**Flatbed document scanner with automatic document feeder**

**Who and why**
- Small offices and home workers who scan two-sided letters in stacks, and books by hand.

**Paper and speed**
- Flatbed: all of an A4 or Letter page, 600 dpi.
- Feeder: sheets 148 to 216 mm wide, up to 356 mm long; 40 sheets of 80 g/m² (about 4.2 mm) in and out.
- At least 12 sheets a minute, both sides, colour, 300 dpi; up to 500 sheets a day.
- Books up to 20 mm thick, with the lid lying level on them.

**Use**
- The lid stays where it is left from 45 degrees up; the base stays down while it is raised.
- Jams, dirty reading windows and worn feeding parts are dealt with without tools.
- The glass survives a 50 N push of the hand.

**Size and mass**
- Ready to feed, with the lid shut and its own cable plugged in: 500 mm wide, 450 mm deep, 170 mm high at most.
- 4 kg at most.

**Connections and standards**
- Our 24 V, 1 A plug-in adapter (5.5 x 2.1 mm plug); USB type B.
- 0.5 W at most when switched off.
- Emissions to EN 55032 class B.
- Dusty offices, 10 to 35 °C.

**Business**
- 40,000 a year.
- Factory cost aim: 65 euros, without the adapter.
- We are an office-equipment maker with moulding, sheet-metal, machining and assembly shops. Suppliers offer castings, extrusions, turned and ground parts, springs, rubber, foam, glass, motors, optics, circuit boards and surface finishing.

## Design

**What the brief asks of the machine**

Twelve sheets a minute leave 5 s for a sheet. An A4 page then passes the reader at 297 / 5 = 59.4 mm/s, say 60, before gaps. The hard limits are the 500 mm width, the 170 mm height and the cost.

**Getting two paper trays into 500 mm**

1. *The sheet makes a U-turn above the flatbed.* A straight path needs an A4 length on each side of the reader, 2 x 297 = 594 mm. With a turn of 21 mm radius at the left end, the input lies over the output and the base is 440 mm wide.
2. *The output well is sunk into the lid.* Its floor is 66 mm above the desk and the lid's top 87 mm. The pulled-out tray extension reaches 151 mm. Output on top of a plain lid would lift the feeder by 21 mm, to 172 mm.
3. *A moulded ABS tub carries the base.* A 0.8 mm steel pan of 440 x 300 mm weighs 0.83 kg, against 0.35 kg for a 2.5 mm ABS floor. That would take the 3.6 kg scanner to about 4.1 kg.

**Reading both sides once**

4. *Two sensors, one pass.* With one sensor, each sheet passes three times to be read twice and stacked in order. That asks for about 180 mm/s. A second sensor costs more but keeps the speed at 60 mm/s.
5. *Contact image sensors.* A lens, lamp and mirrors need more pieces and alignment, and wouldn't fit inside the 42 mm turn. The bought bar is 18 x 12 mm in section. The flatbed's bar parks under a narrow second pane and reads the sheet's front; the other sits inside the turn.
6. *The head follows the glass.* The bar's depth of field is only about 0.3 mm. Two springs of 0.32 N/mm, pressed by 3 mm, lift the head with 1.9 N against its weight of 0.73 N. Acetal shoes bear on the glass, so one 8 mm rod is enough and no second rod has to be aligned.
7. *A belt pulls the carriage.* Gears of 17:50 and 23:77 and a 20-tooth pulley on a 2 mm belt give 40 x 0.34 x 0.299 / 48 = 0.085 mm for each 7.5-degree step, or 1/300 inch. Half steps give 600 dpi. The stroke is 358 mm.
8. *The panes are 3 mm float glass.* Let a strip 150 mm wide carry 50 N over 262 mm: 3275 N mm / 225 mm³ = 15 MPa. At 2 mm it would be 33 MPa, too near the strength of scratched glass.

**One sheet at a time, from one motor**

9. *One stepper drives every roller.* A second motor and driver, or a solenoid for the pickup arm, works against the cost aim. A spring of about 8 N presses the arm on a turning collar, so feeding drags it down on the stack and reversing lifts it. A clutch with lost motion spaces the sheets.
10. *A cork pad separates them.* It is simpler than a driven reverse roller. Its spring gives 2.8 N, which is 2.8 x 14 / 16 = 2.4 N at the roller. The pad rises at 18 degrees and shingles the stack's edges.
11. *Each roller up to the feed roller pulls a little faster than the last.* The ratios are 24/22 = 1.09 from pickup to separation, then (16/32) / (20/48) = 1.2 to the feed roller, so the sheet stays taut.
12. *The arm sets the stack height.* It is 27 mm long and lifts by 12 degrees, which makes room for 5.6 mm.

**Opening it up**

13. *The jam cover carries the pickup unit.* Opening it by 90 degrees parts the separation nip. Unit and pad snap out by hand. A flap under the lid swings down from the back reading window.
14. *Friction hinges hold the lid.* The lid weighs about 1.6 kg and gives 2.05 Nm when shut, so about 1.45 Nm at 45 degrees. Two bought inserts resist closing with 1.8 Nm. They resist opening with only 1.2 Nm, which spares the base from tipping; the rear foot pads reach to within 1 mm of the hinge line. Lifting takes (2.05 + 1.2) / 0.288 = 11 N.
15. *The hinge posts slide up for books.* They sit 33 mm deep in the base.

**Making 40,000 a year**

- *Housings, paper guides and tray:* injection moulded ABS or PC-ABS, with walls of mostly 2 to 2.5 mm, thin ribs and draft. Gates stay off the paper faces.
- *Gears, pulleys and slider:* moulded acetal and PA6, with unlike plastics in most meshes and thin webs.
- *Hinges:* acetal posts, glass-filled PA6 leaves.
- *Motor bracket, gear plate and tensioner:* 1.5 mm galvanised steel, pierced and blanked in one stroke, so that the tool sets the gear centres. The 0.5 mm board shield is stamped in a progressive die.
- *Studs:* cold headed and riveted. *Shafts:* turned, ground and plated. *Springs:* coiled stainless wire.
- *Roller tyres:* compression-moulded EPDM. *Pads, foam, felt and films:* die cut. *Circuit boards:* etched FR4, with the parts placed and reflowed.
- *Bought:* glass, sensors, motors, belt, friction inserts, antistatic brush, cables, clips and screws.

**Order of assembly**

1. Fit pads, main board, shield, home sensor and cable covers to the tub.
2. Add the tensioner, then the rod with its slider.
3. Build motor and gears on the bracket, loop the belt over the pulley and screw the bracket down.
4. Add springs, sensor head and flat cable.
5. Fit panel and glass to the top frame and close the base.
6. Build glass, sensor, rollers, deck and gear plate into the path frame, and grease the plate's gears.
7. Put flap and pinch rollers into the lid, then screw in the feeder.
8. Add tray, jam cover with pickup unit, and side covers.
9. Fit hinges and pressure pad, lower the lid into the base, plug in its cable, calibrate and test.

**Check against the brief**

- Flatbed page: met, 302 x 220 mm window for 297 x 210 and 279 x 216 mm.
- 600 dpi: met by sensor and half steps; sharpness to be tested.
- Sheet width: met, guides open from 90 to 217 mm for 148 to 216 mm. Feeding of 356 mm sheets: to be tested.
- 40 sheets: met for their 4.2 mm, 5.6 mm in; out, the exit edge stands 6.3 mm above the well's floor.
- 12 sheets a minute: to be tested; estimate 16.
- 500 sheets a day: to be tested; the pickup unit and the pad can be changed by hand.
- 20 mm book: the posts allow it, with 13 mm still in their sockets. Whether the lid lies level is to be tested, since the feeder weighs on its left end; its centre of mass has to fall over the book.
- Lid holds from 45 degrees: met at nominal torque, 1.8 against 1.45 Nm. The supplier has yet to confirm that 1.45 Nm remains after tolerance and wear. Near shut it sinks.
- Base stays down: to be tested; estimate 1.7 Nm overturning against 2.65 Nm.
- No tools: met for jams, reading windows, pickup unit and pad; missed for the feed and eject tyres, whose shafts are built into the feeder's frame. Their nips also stay shut, so a jammed sheet has to be drawn out through them. I won't release the scanner until both rollers come out by hand; the model still has their shafts built into the frame. The way to them past tray and gear plate has to be worked out, and it will add pieces and cost.
- 50 N on the glass: to be tested. By the same rough strip the pane bends 0.8 mm, more than the 0.5 mm above the sensor, so nobody should press hard during a scan. Books do get pressed, so this stays open: a 4 mm pane would bend 0.3 mm, but needs a bar focused for it.
- Size: met, 440 x 396 x 151 mm with the cable's loop, within 500 x 450 x 170 mm.
- Mass: met, 3.6 kg of 4 kg.
- Adapter: met, 18 W / 24 V = 0.75 A of 1 A. The rear wall is notched for both sockets asked for.
- Switched off: to be tested; estimate 0.05 W.
- Emissions: to be tested; the main board has a steel shield and needs a ground plane, which the model doesn't show.
- Dust and temperature: to be tested. Tape seals the glass. The feed motor sits behind vents, and its 20 N mm leaves little over the estimated 19 N mm if the gears run dry; greased at assembly, they need about 14. If the grease doesn't last, a stronger motor must go in.
- Cost: not costed; pieces and assembly must be priced against the 65 euros before tooling. One feeder motor, one guide rod, contact sensors and the cork pad serve it.

design.py (build123d, millimetres) builds the pieces and their assembly, and ends with product, the parts list, where each made piece names the folder of its shop programs. Its other words: bodies: what moves as one, the first standing still; joins: how the copies of a body hold; joints: a tree, each at 0 in the pose drawn; stops: copies that meet at the end of a range; couples: gears, screws, belts and cables; followers: pushed along until they touch; springs: their two ends; cables: drawn only; order: each copy with the way it comes from, and how far; show: about six seconds of the product at work; pushed: stays until it is moved on; in_place: wound, tied or threaded where it sits; limbs: a latch, tab or flap that bends as part of its piece; carries: the load of its use; yearly: how many are made in a year; spec: the ratings, loads, sizes and flows of such a product; turn: leaves its place by turning; aside: pushed off its place meanwhile. Part 1 of 4:

FILE: design.py
"""A4 flatbed document scanner with a single-pass duplex sheet feeder. y = 0 is the middle of the paper."""
import math
from functools import cache

from build123d import *


ADD, CUT, KEEP = Mode.ADD, Mode.SUBTRACT, Mode.INTERSECT
SIDES, CENTRE = (-1, 1), [(0, 0)]


def polar(centre, radius, angle):
    return centre[0] + radius * math.cos(math.radians(angle)), centre[1] + radius * math.sin(math.radians(angle))


def bearing(a, b):
    return math.degrees(math.atan2(b[1] - a[1], b[0] - a[0]))


def between(a, to_a, b, to_b, side):
    """The point at given distances from two others."""
    span = math.dist(a, b)
    return polar(a, to_a, bearing(a, b) + side * math.degrees(math.acos((to_a**2 + span**2 - to_b**2) / (2 * to_a * span))))


def side_on(place, x, z):
    """A point of a tilted place, as (x, z)."""
    at = (place * Pos(x, 0, z)).position
    return at.X, at.Z


def meshed(driver, driver_teeth, phase, driven, driven_teeth):
    """The angle at which a gear's teeth fall into the gaps of its driver."""
    line = bearing(driver, driven)
    return (line + 180 + (180 + (line - phase) * driver_teeth) / driven_teeth) % (360 / driven_teeth)


# Mouldings and fastenings
WALL, THIN, RIB, DRAFT, PLAY, RUN = 2.5, 2, 1.6, 0.6, 0.2, 0.15
BOSS_D, PILOT_D, CLEAR_D, TOWER_D = 6.4, 2.5, 3.4, 11  # for 3 mm tapping screws
SMALL_BOSS_D, SMALL_PILOT_D, SMALL_CLEAR_D = 5, 1.8, 2.5  # for 2.2 mm tapping screws

# Base
BASE_L, FRONT, REAR, BASE_R, BASE_DRAFT = 440, -143, 157, 8, 1.3
TUB_Z, SEAM_Z, LAP_Z, BASE_TOP, RIM_R = 16, 20, 24.5, 63, 1.5
FLOOR_Z, GLASS_TOP = TUB_Z + WALL, BASE_TOP - WALL
FOOT_X, FOOT_YS, FOOT_W, FOOT_L, FOOT_PAD_T = 178.5, (-115, 137), 25, 26, 1.5  # the rear feet reach under the hinges
BASE_SCREWS, BASE_TOWER_Z = [(s * 206, y) for s in SIDES for y in (FRONT + 13, REAR - 13)], 51
GLASS_T, GLASS_W, PLATEN_X, STRIP_PANE_X = 3, 262, (-159, 196), (-201, -167)
GLASS_Z = GLASS_TOP - GLASS_T
WINDOW_X, WINDOW_W, SLIT_X, SLIT_W = (-122, 180), 220, (-197.5, -166), 241  # for A4 and Letter
SCOOP_Z, SCOOP_FOOT, SCOOP_CREST, SEAL_T = GLASS_TOP - 0.7, GLASS_Z + 0.5, (-154.7, 64.9), 1.5
GLASS_RIB_XS, WHITE_X, WHITE_SIZE, FILM_T = (-184, -140, 30, 158), -140, (10, 218), 0.5
WAY_W, WAY_L, WAY_H, WAY_X, WAY_Y = 14, 160, 1.2, -62, -105  # covered ways for the wires that cross the floor
CABLE_WAYS = [Pos(WAY_X, -5), Pos(30, WAY_Y) * Rot(0, 0, 90)]

# Control panel, in the plane of its face
BULGE_X, BULGE_Y, BULGE_SPLAY, BULGE_BLEND, PANEL_TILT = (9, 207), -169.5, 16, 2, 32
PANEL = Pos(0, -156, 49.2) * Rot(PANEL_TILT, 0, 0)
FASCIA_X, FASCIA_W, FASCIA_SPLAY, FASCIA_T = (12.5, 204), 25.4, 14, 1.5
DIGIT_X, DIGIT_WINDOW, ARROW_X, ARROW_Y, LONG_KEY_XS, POWER_X = 51, 10.5, 68.5, 4.5, (100, 133), 174.5
KEYS = [(ARROW_X, ARROW_Y), (ARROW_X, -ARROW_Y), *((x, 0) for x in LONG_KEY_XS), (POWER_X, 0)]
KEY_PROUD, RING_W = 1, 1.4
KEY_SEAT, KEY_FLOAT, KEY_TRAVEL, SWITCH_H, DISPLAY_H = -2.5, 0.35, 0.25, 2.5, 3.75
BOARD_T, PANEL_BOARD_X, PANEL_BOARD_W, PANEL_BOARD_Z = 1.6, (33, 190), 20, -7.5
PANEL_SCREWS, PANEL_PLUG = [(38, 0), (81.5, 0), (153, 0)], (116, 6)

# Main board
MAIN_X, MAIN_Y, MAIN_Z, USB_X, JACK_X = (-105, 15), (84, 153.5), 25.5, -80, -12
MAIN_SCREWS = [(x, y) for x in (MAIN_X[0] + 4.5, MAIN_X[1] - 4.5) for y in (89.5, 131.5)]
MAIN_PLUGS = {"sensor": (-36, 91.5), "motor": (-100, 146), "panel": (-59, 88), "home": (-71, 88)}
SUB_X, SUB_W, SUB_H, SUB_SHELL, SUB_HOOD = -46, 39.2, 12.5, (24.7, 7.9, 6), (40, 15, 36)  # D-sub of shell size A, for the feeder's cable
SUB_LOCKS = [(SUB_X + s * 16.65, MAIN_Y[1] - 4.9) for s in SIDES]
SHIELD_T, SHIELD_H, SHIELD_FOOT, SHIELD_Y, VENT_D = 0.5, 10.5, 9, (84, 137), 4
SHIELD_VENTS = [(sum(MAIN_X) / 2 + 12 * i, sum(SHIELD_Y) / 2 + 12 * j) for i in range(-3, 4) for j in (-1, 0, 1)]

# Gears on riveted studs; heights count from the steel plate
PLATE_T, PLATE_R, STUD_D, STUD_L, TAIL_D, HUB_D = 1.5, 3, 5, 10.5, 3, 8
STUD_HEAD, RIVET_HEAD, FAST_ROW, SLOW_ROW = (8, 1.2), (4.2, 0.8), (2.3, 5.8), (6.3, 10.3)
FINE, COARSE, BACKLASH, MOTOR_TEETH = 0.5, 0.6, 0.2, 17
MOTOR_L, MOTOR_EAR_T, MOTOR_BOSS_D, CLINCH_D = 15, 0.8, 10, 4.2

# Carriage drive: one full step of 7.5 degrees is 1/300 inch
SCAN_MOTOR_D, SCAN_MOTOR_SPAN, SCAN_MOTOR_TURN, SCAN_LINE = 25, 32, 130, 100
SCAN_WHEEL, SCAN_PINION, PULLEY_WHEEL, PULLEY_TEETH = 50, 23, 77, 20
BELT_PITCH, BELT_W, BELT_T, BELT_Z, BELT_SPAN, PULLEY_D = 2, 4, 0.8, 26.5, 400, 12.2  # 2GT belt of 840 mm
PULLEY, BRACKET_Z, BRACKET_SCREWS = (-194, 28), 32, [(-200, -12), (-196, 88)]
BRACKET_PLAN = [(-207, -18), (-190, -18), (-190, 45), (-184, 51), (-184, 94), (-206, 94), (-216.5, 84), (-216.5, 60), (-207, 44)]
SCAN_GEAR = polar(PULLEY, FINE * (SCAN_PINION + PULLEY_WHEEL) / 2, SCAN_LINE)
SCAN_MOTOR = polar(SCAN_GEAR, FINE * (MOTOR_TEETH + SCAN_WHEEL) / 2, SCAN_LINE)
SCAN_EARS = [polar(SCAN_MOTOR, s * SCAN_MOTOR_SPAN / 2, SCAN_MOTOR_TURN) for s in SIDES]
IDLER, BELT_SPRING_L = (PULLEY[0] + BELT_SPAN, PULLEY[1]), 14
TENSIONER_Z, TENSIONER_L, TENSIONER_SLOTS, SLOT_TRAVEL = 22.5, 38, (-15, -30), 3
TENSIONER_PLAN = [(x, s * y) for s in SIDES for x, y in [(6, 4.5), (-TENSIONER_L, 4.5), (-TENSIONER_L, 1.5), (-TENSIONER_L - 5, 1.5)][::s]]
BELT_SPRING = dict(wire=0.7, outer=6, active_coils=9, free_length=19, fitted_length=BELT_SPRING_L)

# Carriage
ROD_D, ROD_X, ROD_Z = 8, (-198, 211), 28
READ_X, STROKE, SLIDER_X, SLIDER_Z = -175, (-1, 357), (-13, 24), 35
SENSOR_W, SENSOR_L, SENSOR_H, SENSOR_Z, GROOVE_Z, FLAT_CABLE_Y = 18, 232, 12, 45, 5, 55
HOLDER_W, HOLDER_L, HOLDER_Z, HOLDER_TOP, HOOK_YS = 22, 250, 40.5, 54, (-70, 70)
LIFT_POSTS, POST_D, FLOAT, SHOE_Y, SHOE_L, SHOE_PEGS = [(0, -38), (0, 38)], 4, 1.5, 121.5, 32, (-6, 6)
HOME, HOME_Z, HOME_EARS, VANE_X = (-162, -40), 22, (-9.5, 9.5), (-6, 17)
HOME_SCREWS = [(HOME[0], HOME[1] + y) for y in HOME_EARS]
HOOKS = [(s * (SENSOR_W / 2 - 0.6), y) for s in SIDES for y in HOOK_YS]
LIFT_SPRING = dict(wire=0.4, outer=6, active_coils=4, free_length=8.5, fitted_length=HOLDER_Z - SLIDER_Z)

# Lid
LID_INSET, LID_Z, LID_TOP, LID_R, LID_DRAFT = 4, 64, 87, 9, 2
GRIP_X, GRIP_Z, GRIP_SPLAY, LID_RIM_R = (-101.5, 93.5), 78.7, 9, 0.8
WELL_W, WELL_Z, RAMP_X, CHANNEL_W, CHANNEL_Z = 222, 66, (-56, 148), 90, 69
BAY_X, BAY_Y, READ_SLOT_X, EXIT_X = (-212.7, -100), (-123.8, 136), (-196.3, -153.5), -106.5
PAD_RIB_YS, PAD_RIB_XS, FOAM_T, SHEET_T = (-100, -62, -20, 20, 62, 100), range(-19, 172, 38), 3, 0.75
HINGE_XS, HINGE_Y, HINGE_Z, LID_OPEN = (-130, 130), 149, 76, 100
POST_W, POST_T, SOCKET_Z, POST_HEAD_D, KNUCKLE_D, KNUCKLE_X = 20, 8, 30, 10, 12.4, (-15.2, 24.2)
INSERT_D, INSERT_KEY, HINGE_PIN_D, PIN_FLATS, PIN_TIP_D = 8, (5.2, 1.6), 5, 3.6, 3.5  # torque insert
LEAF_PLAN = [(-25, 0.8), (-25, -9.7), (35, -9.7), (35, -33), (47, -33), (47, 0.8)]
LEAF_Z, LEAF_SCREWS = (-9.4, -4.9), [(-20, -5), (30, -5), (41, -28)]
HINGE_SCREWS = [(x + dx, HINGE_Y + dy) for x in HINGE_XS for dx, dy in LEAF_SCREWS]

# Hood
HOOD_X, HOOD_Y, HOOD_LEAN, HOOD_RAKE, HOOD_R, CHEEK_Y = (-214.4, -34.5), (-137.8, 151.8), 2, 25, 8, 114
CROWN = [(-216, 122), (-190, 129.7), (-162, 135.3), (-136, 136.7), (-106, 134), (-73, 128.3), (-30, 120.3)]
MOUTH, MOUTH_RAKE, RECESS_W, RECESS_DEPTH, RECESS_Z = (-116, 119), 28, 52, 3, 133.5
THUMB_MARK, THUMB_Z = [(-128, -4), (-128, 4), (-132, 0)], 136.1
COVER_SCREWS, COVER_TOWER_Z = [(x, y) for y in (-130, 143.5) for x in (-198, -64)], 113
PIVOT, PIVOT_D, JAM_Z, JAM_OPEN, JAM_RIB_XS, JAM_RIB_Z = (-209.5, 92), 5, 88.7, 90, (-193, -173), 136
HEEL_L, HEEL_W, HEEL_Y, LOBE_X, LOBE_Y = 18.2, 5.8, 110.3, (-193.5, -150), 128  # the open cover's stops; its roof over the separation gear
VENT_XS, VENT_W, VENT_Z = range(-164, -115, 6), 2, (96, 124)  # behind the feed motor
CATCH_X, CATCH_Z, CATCH_ROOT, SHOULDER_L, JAM_GAP = (-145, -137), 119, 133, 5.5, 0.5
CATCH_PRELOAD = 0.4  # the barbs stay bent by this, and pull the shut cover down on the deck

# Input tray, in the plane of its face, from its tip
TRAY_TIP, TRAY_TILT, TRAY_L, TRAY_W, SKIRT = (72.5, 138.1), 10.5, 191, 227, [(0, -4.5), (-120, -15)]
TRAY = Pos(TRAY_TIP[0], 0, TRAY_TIP[1]) * Rot(0, -TRAY_TILT, 0)
EXTENSION_X, EXTENSION_W, EXTENSION_Z, NOTCH_X, PULL_OUT = (-62, 90), 90, (-9, -5.5), -17, 90
TAB_X, TAB_T, TRAY_COVER_X, TRAY_RIB_Y = (-186, -140), 3, (-150, -30), 82
EXTENSION_T, BRAKE_X, BRAKE_SIZE, BRAKE_SUNK = 3, -52, (16, 30), 0.9
TRAY_SCREWS = [(x, s * 48.5) for x in (-140, -35) for s in SIDES]
GUIDE_Y, GUIDE_TRAVEL, FENCE_T, FENCE = 45, 63.5, 2.2, [(-183.5, 0), (-182, 26.8), (-121, 3.8), (-119, 0)]
PINION_X, RACK_MODULE, PINION_TEETH, PINION_Z, FELT_WASHER = -166, 0.8, 18, (-6.1, -THIN), (9, 5.3, 3)
PINION_BOSS_Z = PINION_Z[0] - 0.9 * FELT_WASHER[2]
STEM_Y, STEM_W, STEM_PEGS, RACK_T, RACK_BACK, RACK_TEETH = (31, GUIDE_Y + FENCE_T), 8, (34, 44), 3, 11.5, range(-29, 4)


def tray_z(x):
    return TRAY_TIP[1] + (x - TRAY_TIP[0]) * math.tan(math.radians(TRAY_TILT))


# Paper path, as (x, z); at each seam the next face steps back from the sheet
TURN, TURN_R, PATH_GAP, WALL_Y, WALL_TOP = (-181, 82.5), 21, 2.5, (116.5, 119), 123.5
DECK_Z, ENTRY, HOLLOW, CHEEK_POST_X = TURN[1] + TURN_R, (-115.6, tray_z(-115.6) - 0.6), (-151, 101), -124
DECK = [ENTRY, HOLLOW, (-162, DECK_Z), (TURN[0], DECK_Z)]
BELLY = [(TURN[0], TURN[1] - TURN_R), (-168.7, 62.3), (-152.3, 67.2), (-125.2, 73.1), (-114, 77.2), (-104, 77.8)]
GUIDE_RIB_YS, EXIT_BEAM_X, EXIT_TOP = [s * y for s in SIDES for y in (15, 47, 75, 103)], -117.6, 72.3
FRAME_SCREWS, EAR_T = [(-172, -131, LID_TOP), (-85, -131, LID_TOP), (-85, 131, LID_TOP), (-189.5, 131, LID_TOP + 1)], 3.5
DECK_SCREWS, DECK_RIB_XS = [(-185, 98), (-119.5, 97.3)], (-192, -129)
BRUSH_SIZE, BRUSH_X, BRUSH_TOP = (5, 220, 0.4), BELLY[-1][0], BELLY[-1][1] + THIN

# Front reading station: a sprung white guide stands on the feeder glass
READ_GAP, READING_X, READING_L, READING_TOP, READING_ROOF, READING_FLOAT = 0.4, (-183.5, -169), 225, 68.8, 70, (-0.6, 1.2)
READING_POSTS = [(sum(READING_X) / 2, s * 107) for s in SIDES]
READING_POST_Z, READING_ROCK = READING_ROOF + THIN - READING_FLOAT[0], math.degrees(READING_FLOAT[1] / READING_L)

# Back reading station, from its read line: the same glass and air gap as the flatbed's, over a flap that swings down
BACK, BACK_PANE, BACK_FACE = Pos(-138.5, 0, 70.2) * Rot(0, -11, 0), (26, 226), GLASS_TOP - SENSOR_Z - SENSOR_H
CRADLE = [(-154.4, 68), (-123.1, 75), (-123.3, 77.6), (-127.9, 76.9), (-128.1, 82), (-151.5, 79), (-151.7, 72.7), (-154.2, 72.3)]
FLAP_X, FLAP_Y, FLAP_PIVOT, FLAP_PIN_D, FLAP_OPEN = (-153.2, -123.6), 116, (-125.5, 68), 3.5, 93
FLAP_ARM_X, FLAP_ARM_T, FLAP_BARB_L, FLAP_BARB_Z = (-147, -128), 1.8, 4, (65.7, 66.7, 68.4)
CUSHIONS, CUSHION_SIZE, CUSHION_T = [(-141.3, s * 104) for s in SIDES], (6, 12), 4

# Feeder board with its three lever sensors (paper loaded, sheet's edge, cover shut), and the cable to the base
FEEDER_BOARD_X, FEEDER_BOARD_Y, FEEDER_BOARD_Z = (-181, -116.5), (35, 113.8), 93
FEEDER_BOARD_SCREWS, FEEDER_PLUGS = [(-164, 54), (-122, 79), (-160, 100)], {"main": (-125.5, 95), "sensor": (-123.5, 61)}
LEVERS, LEVER_Z, LEVER_L, LEVER_T, LEVER_LEAN, LEVER_SWING = [(-135, 40), (-172, 40), (-164, 111)], FEEDER_BOARD_Z + 4.5, 14, 1.4, 25, 55
COVER_PRESS = math.degrees(math.acos((DECK_Z - LEVER_Z - LEVER_T / 2) / (LEVER_L - LEVER_T / 2))) - LEVER_LEAN
COVER_CAM = [(-7, 4.8), (-7, 0), (-1.5, -2.8), (-1, -2.8), (-0.9, 4.8)]  # from the deck over the cover lever's pivot
LEAD_D, LEAD_X, CLAMP_EYE, CLAMP_W, CLAMP_T = 5, -73.5, (8, 3.3), 8, 1.6
CLAMP_SCREW = (LEAD_X + CLAMP_EYE[0], 128)

# Rollers
SHAFT_D, SHAFT_Y, SHAFT_CHAMFER, FLAT_Y, FLAT = 6, (-123, 127), 0.3, 120.2, 2.5
CLIP_YS, CLIP_D, CLIP_T = (-121.3, 125), 4, 0.7
SEPARATOR_END, SEPARATOR_CLIP_YS, SEAT_Y, SEAT_MOUTH = -113, (-109.1, 108.35, CLIP_YS[1]), 110.2, 7
BUSH_D, TYRE_W, FEED_D, PICK_D, CORE_D, TYRE_YS = 8, 22, 16, 20, 12, (-30, 30)
PINCH_D, PINCH_W, PINCH_BITE, PINCH_TRAVEL, AXLE_D, AXLE_L, NIP_ANGLE = 8, 12, 0.2, 0.8, 2.5, 92, 205
FEED, EJECT, SEPARATOR = polar(TURN, TURN_R + 1 - FEED_D / 2, NIP_ANGLE), (-112, 83.5), (-160, 114.3)
SHAFTS, DROP_ANGLE, PINCH_SPRING_YS = [FEED, EJECT], 20, (-42, 42)
PINCHES = [polar(at, (FEED_D + PINCH_D) / 2 - PINCH_BITE, angle) for at, angle in ((FEED, NIP_ANGLE), (EJECT, 270))]
FEED_SPRING = dict(wire=0.5, outer=5.5, active_coils=5, free_length=13.2, fitted_length=6.8)
EJECT_SPRING = dict(wire=0.5, outer=5.5, active_coils=3.5, free_length=6.5, fitted_length=PINCHES[1][1] - AXLE_D / 2 - WELL_Z)
FEED_SPRING_X = PINCHES[0][0] - AXLE_D / 2 - FEED_SPRING["fitted_length"]
SUN_TEETH, PLANET_TEETH, PICKUP_TEETH, PLANET_Z = 22, 22, 24, 15
PLANET_X = COARSE * (SUN_TEETH + PLANET_TEETH) / 2
ARM_L = PLANET_X + COARSE * (PLANET_TEETH + PICKUP_TEETH) / 2
INCLINE = bearing(HOLLOW, ENTRY)
ARM_TILT = INCLINE + math.degrees(math.asin((PICK_D / 2 - (Vector(SEPARATOR) - Vector(HOLLOW)).rotate(Axis.Z, -INCLINE).Y) / ARM_L))
ARM_LIFT, ARM_INSIDE, ARM_T, ARM_CORNER, ARM_TAIL = 12, (-20.4, 19.2), 3, (20, 13.5), (-14, -1)
ARM_BACK, ARM_FRONT, ARM_PIN_END = ARM_INSIDE[0] - ARM_T, ARM_INSIDE[1] + ARM_T, -26
ARM_GROOVE = (ARM_BACK - PLAY - CLIP_T - 0.05, ARM_BACK - PLAY)
ARM_SPRING, SPRING_WASHER = dict(wire=0.8, outer=9, active_coils=4, free_length=15, fitted_length=10), (12, 6.4, 1.6)
SPRING_END = ARM_BACK - SPRING_WASHER[2] - ARM_SPRING["fitted_length"]
HUB_END, DOG_ANGLE, DOG_LEAD, DOG_H, CROSS_PIN_D = 12, 30, 20, 2, 2
PICK_FACE, COLLAR_Z = ARM_INSIDE[1] - PLAY, (ARM_INSIDE[0], -HUB_END - DOG_H - PLAY)
CROSS_PIN_ZS = (sum(COLLAR_Z) / 2, SPRING_END - SPRING_WASHER[2] - CROSS_PIN_D / 2)

# Separation pad, from the nip: it rises against the stack, so that the sheets' edges meet it before the roller
PAD_X, PAD_W, PAD_T, PAD_H, PAD_TILT, PAD_END, PAD_TOE = (-3.5, 13), 25.4, 1.5, 5.5, 18, 19, (-6, -6.9)
PAD = Pos(SEPARATOR[0], 0, SEPARATOR[1]) * Rot(0, PAD_TILT, 0) * Pos(0, 0, -PICK_D / 2)
PAD_PIVOT, PAD_PIN_D, PAD_SWING, PAD_SEAT, POCKET_X, POCKET_Z = (16, -2.6), 3, (-4, 3.7), (2, -13), (-168.8, -140.5), 90.5
JAW_T, JAW_H, JAW_SLIT = 1.6, 2.6, 1.2
PAD_SPRING = dict(wire=0.5, outer=6, active_coils=6, free_length=15, fitted_length=-PAD_T - RIB - PAD_SEAT[1])

# Feeder drive
FEED_MOTOR_D, FEED_MOTOR_SPAN, FEED_MOTOR_TURN, PLATE_Y = 35, 42, 140, 131
CLUSTER_WHEEL, CLUSTER_PINION, IDLER_TEETH, ROLLER_TEETH, SEPARATOR_TEETH = 63, 23, 47, 32, 48
SEPARATOR_ROW = SLOW_ROW[0] + 1  # its narrower face clears the cluster wheel at any end float
CLUSTER = polar(SEPARATOR, COARSE * (CLUSTER_PINION + SEPARATOR_TEETH) / 2, -72)
FEED_MOTOR = polar(CLUSTER, FINE * (MOTOR_TEETH + CLUSTER_WHEEL) / 2, FEED_MOTOR_TURN - 90)
FEED_EARS = [polar(FEED_MOTOR, s * FEED_MOTOR_SPAN / 2, FEED_MOTOR_TURN) for s in SIDES]
IDLERS = [between(CLUSTER, COARSE * (CLUSTER_PINION + IDLER_TEETH) / 2, at, COARSE * (IDLER_TEETH + ROLLER_TEETH) / 2, s) for at, s in ((FEED, 1), (EJECT, -1))]
PLATE_SCREWS, PLATE_DOWELS, DOWEL_D, DOWEL_PLAY = [(-180.5, 104.5), (-153, 73), (-109, 97)], [(-180.5, 112.5), (-101.5, 96.5)], 3, 0.6
GEAR_PLATE_PLAN = [(-185.3, 117), (-185.3, 100), (-177, 80), (-156, 67.5), (-148, 67.5), (-96, 92), (-96, 101), (-140, 126), (-159, 130)]


# Sketches
def rect(x0, x1, y0, y1, radius=0):
    with BuildSketch() as sketch:
        with Locations(((x0 + x1) / 2, (y0 + y1) / 2)):
            Rectangle(abs(x1 - x0), abs(y1 - y0))
        if radius:
            fillet(sketch.vertices(), radius)
    return sketch.sketch

def pads(points, length, width, radius=0):
    with BuildSketch() as sketch:
        with Locations(*points):
            Rectangle(length, width)
        if radius:
            fillet(sketch.vertices(), radius)
    return sketch.sketch

def discs(points, diameter, bore=0):
    with BuildSketch() as sketch:
        with Locations(*points):
            Circle(diameter / 2)
            if bore:
                Circle(bore / 2, mode=CUT)
    return sketch.sketch


def outline(*points, rounds=None):
    """A closed outline. A point with a third number is reached by an arc of that radius; rounds gives corners their fillets."""
    with BuildSketch() as sketch:
        with BuildLine():
            for a, b in zip(points, (*points[1:], points[0])):
                RadiusArc(a[:2], b[:2], b[2]) if len(b) == 3 else Line(a[:2], b)
        make_face()
        for corner, radius in (rounds or {}).items():
            fillet(sketch.vertices().sort_by_distance((*points[corner], 0))[0], radius)
    return sketch.sketch


def teeth(module, count):
    """A 20 degree involute spur gear with a tooth on +x."""
    pitch = module * count / 2
    roll = lambda r: math.tan(angle := math.acos(min(1, pitch * math.cos(math.radians(20)) / r))) - angle
    flank = [(r, math.degrees((math.pi - BACKLASH) / 2 / count + roll(pitch) - roll(r))) for r in (pitch - 1.25 * module, pitch, pitch + module)]
    flanks = [[polar((0, 0), r, 360 * k / count + s * half) for r, half in flank[::-s]] for k in range(count) for s in SIDES]
    pairs = zip(flanks, flanks[1:] + flanks[:1])
    return Face(Wire([edge for a, b in pairs for edge in (Edge.make_three_point_arc(*a), Edge.make_line(a[-1], b[0]))]))


# Features of the piece that is being built
def rise(sketch, start, end, mode=ADD, draft=DRAFT, on=Location()):
    """Extrudes a plan from one height to another, narrowing by the draft on the way."""
    solids = []
    for face in sketch.faces():
        face = face if face.normal_at().Z > 0 else -face
        way = Vector(0, 0, abs(end - start))
        solid = Solid.extrude_taper(face, way, draft) if draft else Solid.extrude(face, way)
        solids.append(on * Pos(0, 0, start) * (solid if end > start else solid.mirror(Plane.XY)))
    add(solids, mode=mode)


def slab(sketch, start, end, mode=ADD, on=Location()):
    """The same without draft, for sheet, thin walls and seats."""
    rise(sketch, start, end, mode, 0, on)


def across(sketch, y0, y1, mode=ADD, draft=0):
    """Extrudes an (x, z) section from y0 to y1."""
    rise(sketch, -y0, -y1, mode, draft, Plane.XZ.location)


def bosses(points, root, tip, diameter=BOSS_D, pilot=PILOT_D, sunk=0, on=Location()):
    """Screw bosses, cored down to the wall and by sunk into it."""
    rise(discs(points, diameter), root, tip, on=on)
    rise(discs(points, pilot), tip, root + math.copysign(sunk, root - tip), CUT, on=on)


def bore(diameter, z0, waist, z1):
    """A running bore, cored from both ends to its waist."""
    for end in (z0, z1):
        rise(discs(CENTRE, diameter + 2 * abs(end - waist) * math.tan(math.radians(DRAFT))), end, waist, CUT)


def towers(points, root, top):
    """Hollow towers in which a screw is driven from below."""
    rise(discs(points, TOWER_D), root, top)
    rise(discs(points, TOWER_D - 2 * THIN), root - WALL, top - WALL, CUT)
    slab(discs(points, CLEAR_D), top - WALL, top, CUT)


def ribs(section, ys, root, tip):
    """Drafted ribs of one (x, z) section."""
    with BuildPart() as comb:
        rise(pads([(0, y) for y in ys], BASE_L, RIB), root, tip)
        across(section, FRONT, REAR, KEEP)
    add(comb.part)


def wheel(module, count, z0, z1, hub=HUB_D):
    """A toothed rim on a thin web."""
    slab(teeth(module, count), z0, z1)
    slab(discs(CENTRE, module * (count - 8), hub), z0, z1 - 1.8, CUT)


def base_plan(inset, radius):
    return rect(inset - BASE_L / 2, BASE_L / 2 - inset, FRONT + inset, REAR - inset, radius)


def bulge_plan(inset):
    left, right, back, nose = BULGE_X[0] + 1.2 * inset, BULGE_X[1] - inset, FRONT + 3 + inset, BULGE_Y + inset
    edge = lambda y: (left + BULGE_SPLAY * (FRONT - y) / (FRONT - BULGE_Y), y)
    return outline(edge(back), edge(nose), (right, nose), (right, back), rounds={1: 12 - inset, 2: 9 - inset})


def fascia_plan(grow=0):
    left, right, half = FASCIA_X[0] - 1.5 * grow, FASCIA_X[1] + grow, FASCIA_W / 2 + grow
    return outline((left, half), (left + FASCIA_SPLAY, -half), (right, -half), (right, half), rounds={0: 1, 1: 10, 2: 7.5, 3: 2})


# Base
def make_tub():
    lap = WALL + PLAY
    with BuildPart() as tub:
        rise(base_plan(lap, BASE_R - lap), SEAM_Z, TUB_Z, draft=45)
        rise(base_plan(lap, BASE_R - lap), SEAM_Z, LAP_Z, draft=BASE_DRAFT)
        slab(bulge_plan(lap + PLAY), SEAM_Z, SEAM_Z + THIN)
        rise(base_plan(lap + THIN - 0.5, BASE_R - lap), LAP_Z, FLOOR_Z, CUT, 25)
        # A skid on the left and two feet on the right, all hollow
        for x, y0, y1 in ((-FOOT_X, *FOOT_YS), *((FOOT_X, y, y) for y in FOOT_YS)):
            middle, length = [(x, (y0 + y1) / 2)], y1 - y0 + FOOT_L
            rise(pads(middle, FOOT_W, length, 2), TUB_Z, FOOT_PAD_T, draft=3)
            rise(pads(middle, FOOT_W - 2 * WALL, length - 2 * WALL, 1.5), FLOOR_Z, FOOT_PAD_T + WALL, CUT, 3)
        towers(BASE_SCREWS, FLOOR_Z, BASE_TOWER_Z)
        bosses(MAIN_SCREWS, FLOOR_Z, MAIN_Z, sunk=1.5)
        bosses(BRACKET_SCREWS, FLOOR_Z, BRACKET_Z)
        bosses(HOME_SCREWS, FLOOR_Z, HOME_Z, SMALL_BOSS_D, SMALL_PILOT_D, 1.5)
        for way in CABLE_WAYS:
            slab(pads([(s * (WAY_W + THIN) / 2, 0) for s in SIDES], THIN, WAY_L), FLOOR_Z, FLOOR_Z + WAY_H, on=way)
        # Cross ribs under the margins of both panes; one stands in the skid
        props = [(x, s * (HOLDER_L / 2 + 6)) for x in GLASS_RIB_XS for s in SIDES]
        rise(pads(props, THIN, 9), FLOOR_Z, GLASS_Z)
        rise(pads(props, 9, THIN), FLOOR_Z, GLASS_Z)
        for size in ((WALL, 9.5), (9.5, WALL)):
            rise(pads(props[1:2], *size), FOOT_PAD_T + WALL, FLOOR_Z)
        # Rod seats, whose inner walls stop the carriage
        for stop, end, s in ((READ_X + STROKE[0] + SLIDER_X[0], ROD_X[0], -1), (READ_X + STROKE[1] + SLIDER_X[1], ROD_X[1], 1)):
            half = ROD_D / 2 + PLAY
            rise(rect(stop, end + s * (PLAY + THIN), -half - THIN, half + THIN), FLOOR_Z, BRACKET_Z)
            rise(rect(stop + s * THIN, end + s * PLAY, -half, half), BRACKET_Z, FLOOR_Z, CUT)
            cradle = outline((-half, BRACKET_Z), (-ROD_D / 2, ROD_Z), (ROD_D / 2, ROD_Z, -ROD_D / 2), (half, BRACKET_Z))
            slab(cradle, stop - s, stop + s * (THIN + 0.5), CUT, Plane.YZ.location)
        # Bosses of the belt tensioner and the pocket of its spring
        bosses([(IDLER[0] + x, IDLER[1]) for x in TENSIONER_SLOTS], FLOOR_Z, TENSIONER_Z, SMALL_BOSS_D, SMALL_PILOT_D, 1.5)
        heel = IDLER[0] - TENSIONER_L - BELT_SPRING_L
        rise(pads([(heel + 2, IDLER[1])], 8, 9.6), FLOOR_Z, BELT_Z - 0.5)
        rise(pads([(heel + 4, IDLER[1])], 8.1, 6.4), BELT_Z - 0.5, TENSIONER_Z + PLATE_T / 2 - 3.1, CUT)
    return tub.part


@cache
def frame_form(inset=0):
    """The top frame's outside, or with an inset its inside."""
    with BuildPart() as bulge:
        rise(bulge_plan(inset), SEAM_Z, BASE_TOP - WALL - 0.5, draft=BASE_DRAFT)
        split(bisect_by=Plane(PANEL).offset(-1.3 * inset), keep=Keep.BOTTOM)
        if not inset:
            fillet(bulge.faces().sort_by(Axis((0, 0, 0), Plane(PANEL).z_dir))[-1].edges(), 0.8)
    with BuildPart() as form:
        rise(base_plan(inset, BASE_R - inset), SEAM_Z, BASE_TOP - inset, draft=BASE_DRAFT)
        fillet(form.edges().group_by(Axis.Z)[-1], 0.8 if inset else WALL)
        add(bulge.part)
        if not inset:
            root = form.edges().filter_by_position(Axis.Y, FRONT, FRONT + 1).filter_by_position(Axis.X, 0, BULGE_X[1])
            fillet(root.filter_by_position(Axis.Z, LAP_Z, GLASS_TOP - 1), BULGE_BLEND)
            fillet(form.edges().group_by(Axis.Z)[0], RIM_R)
            seat = (PANEL * Pos(0, 0, -FASCIA_T) * fascia_plan(PLAY)).face()
            extrude(seat, 4, mode=CUT)
            extrude(seat, 2, dir=(0, 0, 1), mode=CUT)
    return form.part


def make_top_frame():
    sockets = [(x, HINGE_Y) for x in HINGE_XS]
    with BuildPart() as frame:
        add(frame_form())
        add(frame_form(WALL), mode=CUT)
        rise(rect(WINDOW_X[0] - 1, WINDOW_X[1] + 1, -WINDOW_W / 2 - 1, WINDOW_W / 2 + 1, 2), BASE_TOP, GLASS_TOP, CUT, 20)
        extrude((PANEL * Pos(0, 0, -FASCIA_T) * rect(*PANEL_BOARD_X, -11, 11.6, 2)).face(), 3, dir=(0, 0, -1), mode=CUT)
        # Feeder window; its scoop starts below the glass and ends above the lid's lip
        (left, lip), heel = SLIT_X, (SCOOP_CREST[0], BASE_TOP - 1)
        slab(rect(lip, PLATEN_X[0] - 1, -SLIT_W / 2, SLIT_W / 2), GLASS_TOP, SCOOP_FOOT)
        for y in [s * SHOE_Y + side * 1.7 for s in SIDES for side in SIDES]:  # runners, flush with both panes, carry the shoes across
            slab(rect(lip, PLATEN_X[0] - 1, y - RIB / 2, y + RIB / 2), GLASS_TOP, GLASS_Z)
        across(outline((lip, BASE_TOP - 1), heel, SCOOP_CREST), 1 - SLIT_W / 2, SLIT_W / 2 - 1)
        ramps = outline((left, BASE_TOP), (left + 5, GLASS_TOP + 0.7), (left + 5, SCOOP_Z), (lip, SCOOP_Z), SCOOP_CREST, (left, SCOOP_CREST[1]))
        across(ramps, -SLIT_W / 2, SLIT_W / 2, CUT)
        slab(pads([(WHITE_X, 0)], WHITE_SIZE[0] + 2, WHITE_SIZE[1] + 2), GLASS_TOP, GLASS_TOP + FILM_T + 0.1, CUT)
        bosses(BASE_SCREWS, GLASS_TOP, BASE_TOWER_Z)
        rise(pads([(ROD_X[1] - 1.5, 0)], THIN, ROD_D - 1), GLASS_TOP, ROD_Z + ROD_D / 2)  # holds the rod down
        # Hinge sockets, and notches for the USB type B, D-sub and 5.5 x 2.1 DC sockets
        rise(pads(sockets, POST_W + 2 * WALL, POST_T + 2 * WALL, 1), GLASS_TOP + 0.5, SOCKET_Z)
        rise(pads(sockets, POST_W + 1.4, POST_T + 0.9), BASE_TOP, SOCKET_Z, CUT)
        for x, width, height in ((USB_X, 14, 12), (SUB_X, SUB_HOOD[0] + 1.5, 14.5), (JACK_X, 11, 12)):
            rise(pads([(x, REAR)], width, 10), SEAM_Z, MAIN_Z + BOARD_T + height, CUT)
    return frame.part


def cut_sheet(length, width, thickness, radius=1):
    with BuildPart() as piece:
        slab(pads(CENTRE, length, width, radius), 0, thickness)
    return piece.part


def make_foot_pad():
    return cut_sheet(FOOT_W - 3.5, FOOT_L - 3.5, FOOT_PAD_T)


def make_platen():
    return cut_sheet(PLATEN_X[1] - PLATEN_X[0], GLASS_W, GLASS_T)


def make_feeder_pane():
    return cut_sheet(STRIP_PANE_X[1] - STRIP_PANE_X[0], GLASS_W, GLASS_T)


def make_white_strip():
    return cut_sheet(*WHITE_SIZE, FILM_T)


def make_dust_seal():
    return cut_sheet(SCOOP_Z - SCOOP_FOOT, SLIT_W, SEAL_T, 0.5)


def make_cable_cover():
    return cut_sheet(WAY_W + 2 * THIN, WAY_L, FILM_T)


def sub_shell(mode, grow=0):
    width, height, length = SUB_SHELL
    across(pads(CENTRE, width + grow, height + grow, 2.5), 0, length + 1, mode)  # its taper and contacts are left off


def make_feeder_socket():
    with BuildPart() as socket:
        across(pads(CENTRE, SUB_W, SUB_H), -8.5, 0)
        sub_shell(ADD)
    return socket.part


def make_feeder_plug():
    with BuildPart() as plug:
        across(pads(CENTRE, *SUB_HOOD[:2], 2), 1, 1 + SUB_HOOD[2])
        sub_shell(CUT, -0.04)
    return plug.part


def make_home_sensor():
    with BuildPart() as fork:
        slab(pads(CENTRE, 6, 25, 2.9), 0, 2)
        slab(pads(CENTRE, 6, 12.4), 2, 10)
        slab(pads(CENTRE, 6, 3.4), 3, 10, CUT)
        slab(discs([(0, y) for y in HOME_EARS], SMALL_CLEAR_D), 0, 2, CUT)
    return fork.part


def bare_board(xs, ys, holes, hole_d):
    with BuildPart() as board:
        slab(rect(*xs, *ys), 0, BOARD_T)
        slab(discs(holes, hole_d), 0, BOARD_T, CUT)
    return board.part


def make_main_board():
    return bare_board(MAIN_X, MAIN_Y, MAIN_SCREWS + SUB_LOCKS, 3.2)


def make_shield():
    left, right = MAIN_X[0] + SHIELD_FOOT, MAIN_X[1] - SHIELD_FOOT
    t, top = SHIELD_T, SHIELD_H
    under = [(MAIN_X[0], 0), (left + t, 0), (left + t, top - t), (right - t, top - t), (right - t, 0), (MAIN_X[1], 0)]
    over = [(MAIN_X[1], t), (right, t), (right, top), (left, top), (left, t), (MAIN_X[0], t)]
    with BuildPart() as shield:
        across(outline(*under, *over, rounds={1: 2 * t, 2: t, 3: t, 4: 2 * t, 7: t, 8: 2 * t, 9: 2 * t, 10: t}), *SHIELD_Y)
        slab(discs(MAIN_SCREWS, CLEAR_D), 0, t, CUT)
        slab(discs(SHIELD_VENTS, VENT_D), top - t, top, CUT)
    return shield.part


# Control panel
def arrow_plan(grow=0):
    inradius = 2.9 + grow
    return outline((-2.15 * inradius, -inradius), (2.15 * inradius, -inradius), (0, 1.75 * inradius), rounds=dict.fromkeys(range(3), 0.5 + grow))


def long_plan(grow=0):
    return pads(CENTRE, 19.5 + 2 * grow, 8 + 2 * grow, 3.2 + grow)


def power_plan(grow=0):
    return pads(CENTRE, 12.4 + 2 * grow, 8.6 + 2 * grow, 3.8 + grow)


def make_fascia():
    holes = [(arrow_plan, Pos(*KEYS[0])), (arrow_plan, Pos(*KEYS[1]) * Rot(0, 0, 180)), (long_plan, Pos(*KEYS[2])), (long_plan, Pos(*KEYS[3]))]
    with BuildPart() as fascia:
        slab(fascia_plan(), -FASCIA_T, 0)
        for plan, place in holes:
            slab(plan(1.5), -FASCIA_T, KEY_SEAT, on=place)  # collars guide the keys
        for plan, place in holes:
            slab(plan(PLAY), KEY_SEAT, 0, CUT, place)
        slab(power_plan(RING_W + 0.1), -FASCIA_T, 0, CUT, Pos(POWER_X, 0))
        slab(pads([(DIGIT_X, 0)], DIGIT_WINDOW, DIGIT_WINDOW + 1.5, 1.5), -FASCIA_T, 0, CUT)
        bosses(PANEL_SCREWS, -FASCIA_T, PANEL_BOARD_Z, SMALL_BOSS_D, SMALL_PILOT_D)
    return fascia.part


def key(plan, cored=True):
    """It stands on its switch; the flange floats below its seat, so that no key is held pressed."""
    flange = KEY_SEAT - KEY_FLOAT
    with BuildPart() as cap:
        rise(plan(), flange, KEY_PROUD)
        fillet(cap.edges().group_by(Axis.Z)[-1], 0.4)
        slab(plan(0.9), flange, flange - 0.9)
        if cored:
            rise(plan(-1.2), flange - 0.9, KEY_PROUD - 1.4, CUT)
        rise(discs(CENTRE, 2), KEY_PROUD - 1.4, PANEL_BOARD_Z + SWITCH_H)
    return cap.part


def make_arrow_key():
    return key(arrow_plan, cored=False)


def make_long_key():
    return key(long_plan)


def make_power_key():
    return key(power_plan)


def make_light_ring():
    with BuildPart() as ring:
        slab(power_plan(RING_W), -FASCIA_T, 0.3)
        slab(power_plan(RING_W + 1.5), -FASCIA_T, KEY_SEAT)
        slab(power_plan(PLAY), KEY_SEAT, 0.3, CUT)
    return ring.part


def make_digit_window():
    return cut_sheet(DIGIT_WINDOW + 5, DIGIT_WINDOW + 6, FILM_T)


def make_digit_display():
    with BuildPart() as display:
        slab(pads(CENTRE, 6.9, 10), 0, DISPLAY_H)
        slab(pads([(0, y) for y in (-3.2, 0, 3.2)], 2.8, 0.7), DISPLAY_H, DISPLAY_H - 0.2, CUT)
        slab(pads([(1.9 * i, 1.6 * j) for i in SIDES for j in SIDES], 0.7, 2.7), DISPLAY_H, DISPLAY_H - 0.2, CUT)
    return display.part


def make_panel_board():
    return bare_board(PANEL_BOARD_X, (-PANEL_BOARD_W / 2, PANEL_BOARD_W / 2), PANEL_SCREWS, 2.7)


def make_switch():
    with BuildPart() as body:
        slab(pads(CENTRE, 4.2, 3.2), 0, 1.8)
        slab(discs(CENTRE, 2.3), 0.8 - KEY_TRAVEL, 1.8, CUT)
    return body.part


def make_switch_button():
    with BuildPart() as button:
        slab(discs(CENTRE, 2.2), 0.8, SWITCH_H)
    return button.part


# Motors, studs and the gears that run on them
def stepper(diameter, span):
    with BuildPart() as motor:
        slab(discs(CENTRE, diameter), 0, -MOTOR_L)
        slab(pads(CENTRE, span + 7, 7, 3.4), 0, -MOTOR_EAR_T)
        slab(discs(CENTRE, MOTOR_BOSS_D - 0.1), 0, PLATE_T)
        slab(discs([(s * span / 2, 0) for s in SIDES], 3.2), 0, -MOTOR_EAR_T, CUT)
        slab(discs(CENTRE, 2.05), PLATE_T, 1 - MOTOR_L, CUT)
    return motor.part


def make_scan_motor():
    return stepper(SCAN_MOTOR_D, SCAN_MOTOR_SPAN)


def make_feed_motor():
    with BuildPart() as motor:
        add(stepper(FEED_MOTOR_D, FEED_MOTOR_SPAN))
        slab(pads([(0, -FEED_MOTOR_D / 2 - 1.5)], 10, 6), -5, -10)  # its socket
    return motor.part


def make_motor_pinion():
    with BuildPart() as rotor:
        slab(discs(CENTRE, 2), 1 - MOTOR_L, PLATE_T + FAST_ROW[1])
        slab(teeth(FINE, MOTOR_TEETH), PLATE_T + FAST_ROW[0] - 0.5, PLATE_T + FAST_ROW[1])
    return rotor.part


def make_stud():
    with BuildPart() as stud:
        slab(discs(CENTRE, STUD_D), 0, STUD_L)
        slab(discs(CENTRE, STUD_HEAD[0]), STUD_L, STUD_L + STUD_HEAD[1])
        slab(discs(CENTRE, TAIL_D), 0, -PLATE_T)
        slab(discs(CENTRE, RIVET_HEAD[0]), -PLATE_T, -PLATE_T - RIVET_HEAD[1])
    return stud.part


def stud_hub(face, end):
    rise(discs(CENTRE, HUB_D + 0.4), end, PLAY)
    bore(STUD_D + RUN, PLAY, face, SLOW_ROW[1])


def cluster_gear(wheel_teeth, module, pinion_teeth):
    with BuildPart() as gear:
        wheel(FINE, wheel_teeth, *FAST_ROW)
        slab(teeth(module, pinion_teeth), FAST_ROW[1], SLOW_ROW[1])
        stud_hub(FAST_ROW[1], FAST_ROW[1])
    return gear.part


def make_scan_gear():
    return cluster_gear(SCAN_WHEEL, FINE, SCAN_PINION)


def make_cluster_gear():
    return cluster_gear(CLUSTER_WHEEL, COARSE, CLUSTER_PINION)


def make_idler_gear():
    with BuildPart() as gear:
        wheel(COARSE, IDLER_TEETH, *SLOW_ROW)
        stud_hub(*SLOW_ROW)
    return gear.part


def make_drive_pulley():
    with BuildPart() as pulley:
        slab(discs(CENTRE, PULLEY_D), PLAY, SLOW_ROW[0])
        slab(discs([polar((0, 0), PULLEY_D / 2 - 0.2, 360 * k / PULLEY_TEETH) for k in range(PULLEY_TEETH)], 1.15), PLAY, SLOW_ROW[0], CUT)
        slab(teeth(FINE, PULLEY_WHEEL), *SLOW_ROW)
        slab(discs(CENTRE, FINE * (PULLEY_WHEEL - 8), HUB_D), SLOW_ROW[0] + 1.8, SLOW_ROW[1], CUT)
        bore(STUD_D + RUN, PLAY, *SLOW_ROW)
    return pulley.part


def make_idler_pulley():
    rim, low = PULLEY_D / 2, BELT_Z - TENSIONER_Z - PLATE_T - 0.5
    high = low + BELT_W + 1
    with BuildPart() as pulley:
        with BuildSketch(Plane.XZ):
            Polygon((0, PLAY), (rim + 1.5, PLAY), (rim + 1.5, low - 0.4), (rim, low), (rim, high), (rim + 1.5, high + 0.4),
                    (rim + 1.5, high + 1.5), (HUB_D / 2, high + 1.5), (HUB_D / 2, STUD_L - PLAY), (0, STUD_L - PLAY), align=None)
        revolve(axis=Axis.Z)
        bore(STUD_D + RUN, PLAY, STUD_L / 2, STUD_L - PLAY)
    return pulley.part


def motor_plate(plan, motor, ears, studs, screws):
    with BuildPart() as plate:
        slab(plan, 0, PLATE_T)
        for points, diameter in (([motor], MOTOR_BOSS_D), (ears, CLINCH_D), (studs, TAIL_D + 0.1), (screws, CLEAR_D)):
            slab(discs(points, diameter), 0, PLATE_T, CUT)
    return plate.part

def make_motor_bracket():
    plan = outline(*BRACKET_PLAN, rounds=dict.fromkeys(range(len(BRACKET_PLAN)), PLATE_R))
    return motor_plate(plan, SCAN_MOTOR, SCAN_EARS, [SCAN_GEAR, PULLEY], BRACKET_SCREWS)


def make_gear_plate():
    plan = outline(*GEAR_PLATE_PLAN, rounds=dict.fromkeys(range(len(GEAR_PLATE_PLAN)), PLATE_R))
    with BuildPart() as plate:
        add(motor_plate(plan, FEED_MOTOR, FEED_EARS, [CLUSTER, *IDLERS], PLATE_SCREWS))
        with BuildSketch():
            add(discs(PLATE_DOWELS[:1], DOWEL_D + 0.05))
            with Locations(PLATE_DOWELS[1]):
                SlotCenterToCenter(DOWEL_PLAY, DOWEL_D + 0.05)
        extrude(amount=PLATE_T, mode=CUT)
    return plate.part


def make_tensioner():
    """The spring sets the belt's tension; two screws in slots then lock it."""
    with BuildPart() as plate:
        slab(outline(*TENSIONER_PLAN, rounds=dict.fromkeys(range(len(TENSIONER_PLAN)), PLATE_T / 2)), 0, PLATE_T)
        with BuildSketch():
            with Locations(*[(x, 0) for x in TENSIONER_SLOTS]):
                SlotCenterToCenter(SLOT_TRAVEL, SMALL_CLEAR_D)
            Circle(TAIL_D / 2 + 0.05)
        extrude(amount=PLATE_T, mode=CUT)
    return plate.part


def make_belt():
    with BuildPart() as belt:  # its teeth are left off
        with BuildSketch():
            SlotCenterToCenter(BELT_SPAN, PULLEY_D + 2 * BELT_T)
            SlotCenterToCenter(BELT_SPAN, PULLEY_D, mode=CUT)
        extrude(amount=BELT_W)
    return belt.part


def tube(diameter, bore, length):
    with BuildPart() as piece:
        slab(discs(CENTRE, diameter, bore), 0, length)
    return piece.part


def coil(wire, outer, fitted_length, **_):
    return tube(outer, outer - 2 * wire, fitted_length)


def make_lift_spring():
    return coil(**LIFT_SPRING)


def make_belt_spring():
    return coil(**BELT_SPRING)


def make_pad_spring():
    return coil(**PAD_SPRING)


def make_feed_spring():
    return coil(**FEED_SPRING)


def make_eject_spring():
    return coil(**EJECT_SPRING)


def make_arm_spring():
    """It presses the pickup arm on the clutch collar: feeding drags the arm down on the stack, reversing lifts it."""
    return coil(**ARM_SPRING)


# Carriage
def make_guide_rod():
    return tube(ROD_D, 0, ROD_X[1] - ROD_X[0])


def make_slider():
    under, belt_y = SLIDER_Z - THIN, PULLEY[1] - PULLEY_D / 2
    with BuildPart() as slider:
        slab(rect(*SLIDER_X, -6.5, 6.5), under, SLIDER_Z)
        slab(pads(CENTRE, 14, 2 * LIFT_POSTS[1][1] + 10, 3), under, SLIDER_Z)
        rise(pads([(SLIDER_X[0] + 1.5, 0), (SLIDER_X[1] - 1.5, 0)], 3, 13), under, ROD_Z - 6.5)
        slab(discs([(0, ROD_Z)], ROD_D + 0.15), *SLIDER_X, CUT, Plane.YZ.location)
        rise(discs(LIFT_POSTS, POST_D), SLIDER_Z, SENSOR_Z - FLOAT)
        slab(pads([(s * 6.2, 0) for s in SIDES], RIB, 2 * LIFT_POSTS[1][1]), SLIDER_Z, SLIDER_Z + 3)
        rise(rect(*VANE_X, HOME[1] - RIB / 2, HOME[1] + RIB / 2), SLIDER_Z, HOME_Z + 5)  # the home sensor's vane
        # Toothed slot for the belt
        rise(rect(-6, 6, belt_y - BELT_T - THIN, belt_y - BELT_T + 0.05), under, BELT_Z)
        rise(rect(-6, 6, belt_y + 0.7, belt_y + 0.7 + THIN), under, BELT_Z)
        rise(pads([(BELT_PITCH * k, belt_y + 0.7) for k in range(-2, 3)], 0.9, 1.5), under, BELT_Z)
    return slider.part


def make_sensor_holder():
    floor, ledge = HOLDER_Z + THIN, SENSOR_Z + GROOVE_Z
    with BuildPart() as holder:
        rise(pads(CENTRE, HOLDER_W, SENSOR_L + 4), HOLDER_TOP, HOLDER_Z)
        rise(pads(CENTRE, HOLDER_W, HOLDER_L), HOLDER_TOP, HOLDER_TOP - THIN)
        rise(pads(CENTRE, SENSOR_W + 0.5, SENSOR_L + 0.5), HOLDER_TOP, floor, CUT)
        slab(pads([(0, s * y) for s in SIDES for y in (20, 105)], SENSOR_W + 1, RIB), floor, SENSOR_Z)
        slab(discs(LIFT_POSTS[:1], POST_D + 0.1), HOLDER_Z, floor, CUT)
        slab(pads(LIFT_POSTS[1:], POST_D + 0.1, POST_D + 0.8, POST_D / 2), HOLDER_Z, floor, CUT)
        slab(discs([(x, s * SHOE_Y) for x in SHOE_PEGS for s in SIDES], 3), HOLDER_TOP, HOLDER_TOP - THIN, CUT)
        slab(pads([(0, FLAT_CABLE_Y)], 10, 14, 1), HOLDER_Z, floor, CUT)  # for the flat cable
        # Hooks, each over a window
        slab(pads(HOOKS, 1.6, 10), HOLDER_Z, floor, CUT)
        for s in SIDES:
            for y in HOOK_YS:
                wall, tip = s * (SENSOR_W / 2 + 0.3), s * (SENSOR_W / 2 - 0.6)
                across(outline((wall, ledge), (tip, ledge), (tip, ledge + 0.5), (wall, ledge + 2)), y - 4, y + 4)
    return holder.part


def make_shoe():
    half, height = SHOE_L / 2, GLASS_Z - HOLDER_TOP
    with BuildPart() as shoe:
        rise(pads(CENTRE, SHOE_L, 6, 1), 0, height)
        for s in SIDES:
            across(outline((s * half, height - 0.8), (s * half, height), (s * (half - 3), height)), -3, 3, CUT)
        slab(discs([(x, 0) for x in SHOE_PEGS], 3 - PLAY), 0, -2 * FLOAT)  # the glass keeps the pegs in their holes
    return shoe.part


def make_image_sensor():
    with BuildPart() as bar:
        slab(pads(CENTRE, SENSOR_W, SENSOR_L), 0, SENSOR_H)
        slab(pads([(s * SENSOR_W / 2, 0) for s in SIDES], 1.4, SENSOR_L), GROOVE_Z, GROOVE_Z + 2.2, CUT)
        slab(pads(CENTRE, 4, 219), SENSOR_H - 0.1, SENSOR_H, CUT)
    return bar.part


# Lid and hinges
@cache
def lid_form(inset=0):
    """The lid's outside, or with an inset its inside."""
    low, top, far = WELL_Z - inset, LID_TOP - inset, BASE_L / 2
    with BuildPart() as well:
        across(outline((BAY_X[1] - 9, low), (RAMP_X[0], low), (RAMP_X[1], top), (far, top), (far, top + 9), (BAY_X[1] - 9, top + 9),
                       rounds={1: 150, 2: 400}), FRONT, REAR)
        rise(pads(CENTRE, BASE_L + 9, WELL_W + 2 * inset), LID_TOP + 1, LID_Z - 2, KEEP, LID_DRAFT)
    with BuildPart() as form:
        rise(base_plan(LID_INSET + inset, LID_R - inset), LID_Z, top, draft=LID_DRAFT)
        add(well.part, mode=CUT)
        rise(rect(RAMP_X[0], far, -CHANNEL_W / 2 - inset, CHANNEL_W / 2 + inset), LID_TOP + 1, CHANNEL_Z - inset, CUT, LID_DRAFT)
        brinks = form.edges().group_by(Axis.Z)[-1]
        fillet(brinks - brinks.filter_by(Axis.Y).filter_by_position(Axis.X, TURN[0], WINDOW_X[1]), 0.6)
        rise(rect(BAY_X[0] - 2 * inset, BAY_X[1] + inset, BAY_Y[0] - inset, BAY_Y[1] + inset), LID_TOP, low, CUT)  # the feeder's bay
    return form.part


def keeper_windows(top, mode):
    x, y = PINCHES[0][0], AXLE_L / 2
    slab(pads([(x - 0.4, s * (y - 0.45)) for s in SIDES], 2.9, 1.5), LID_Z, top, mode)
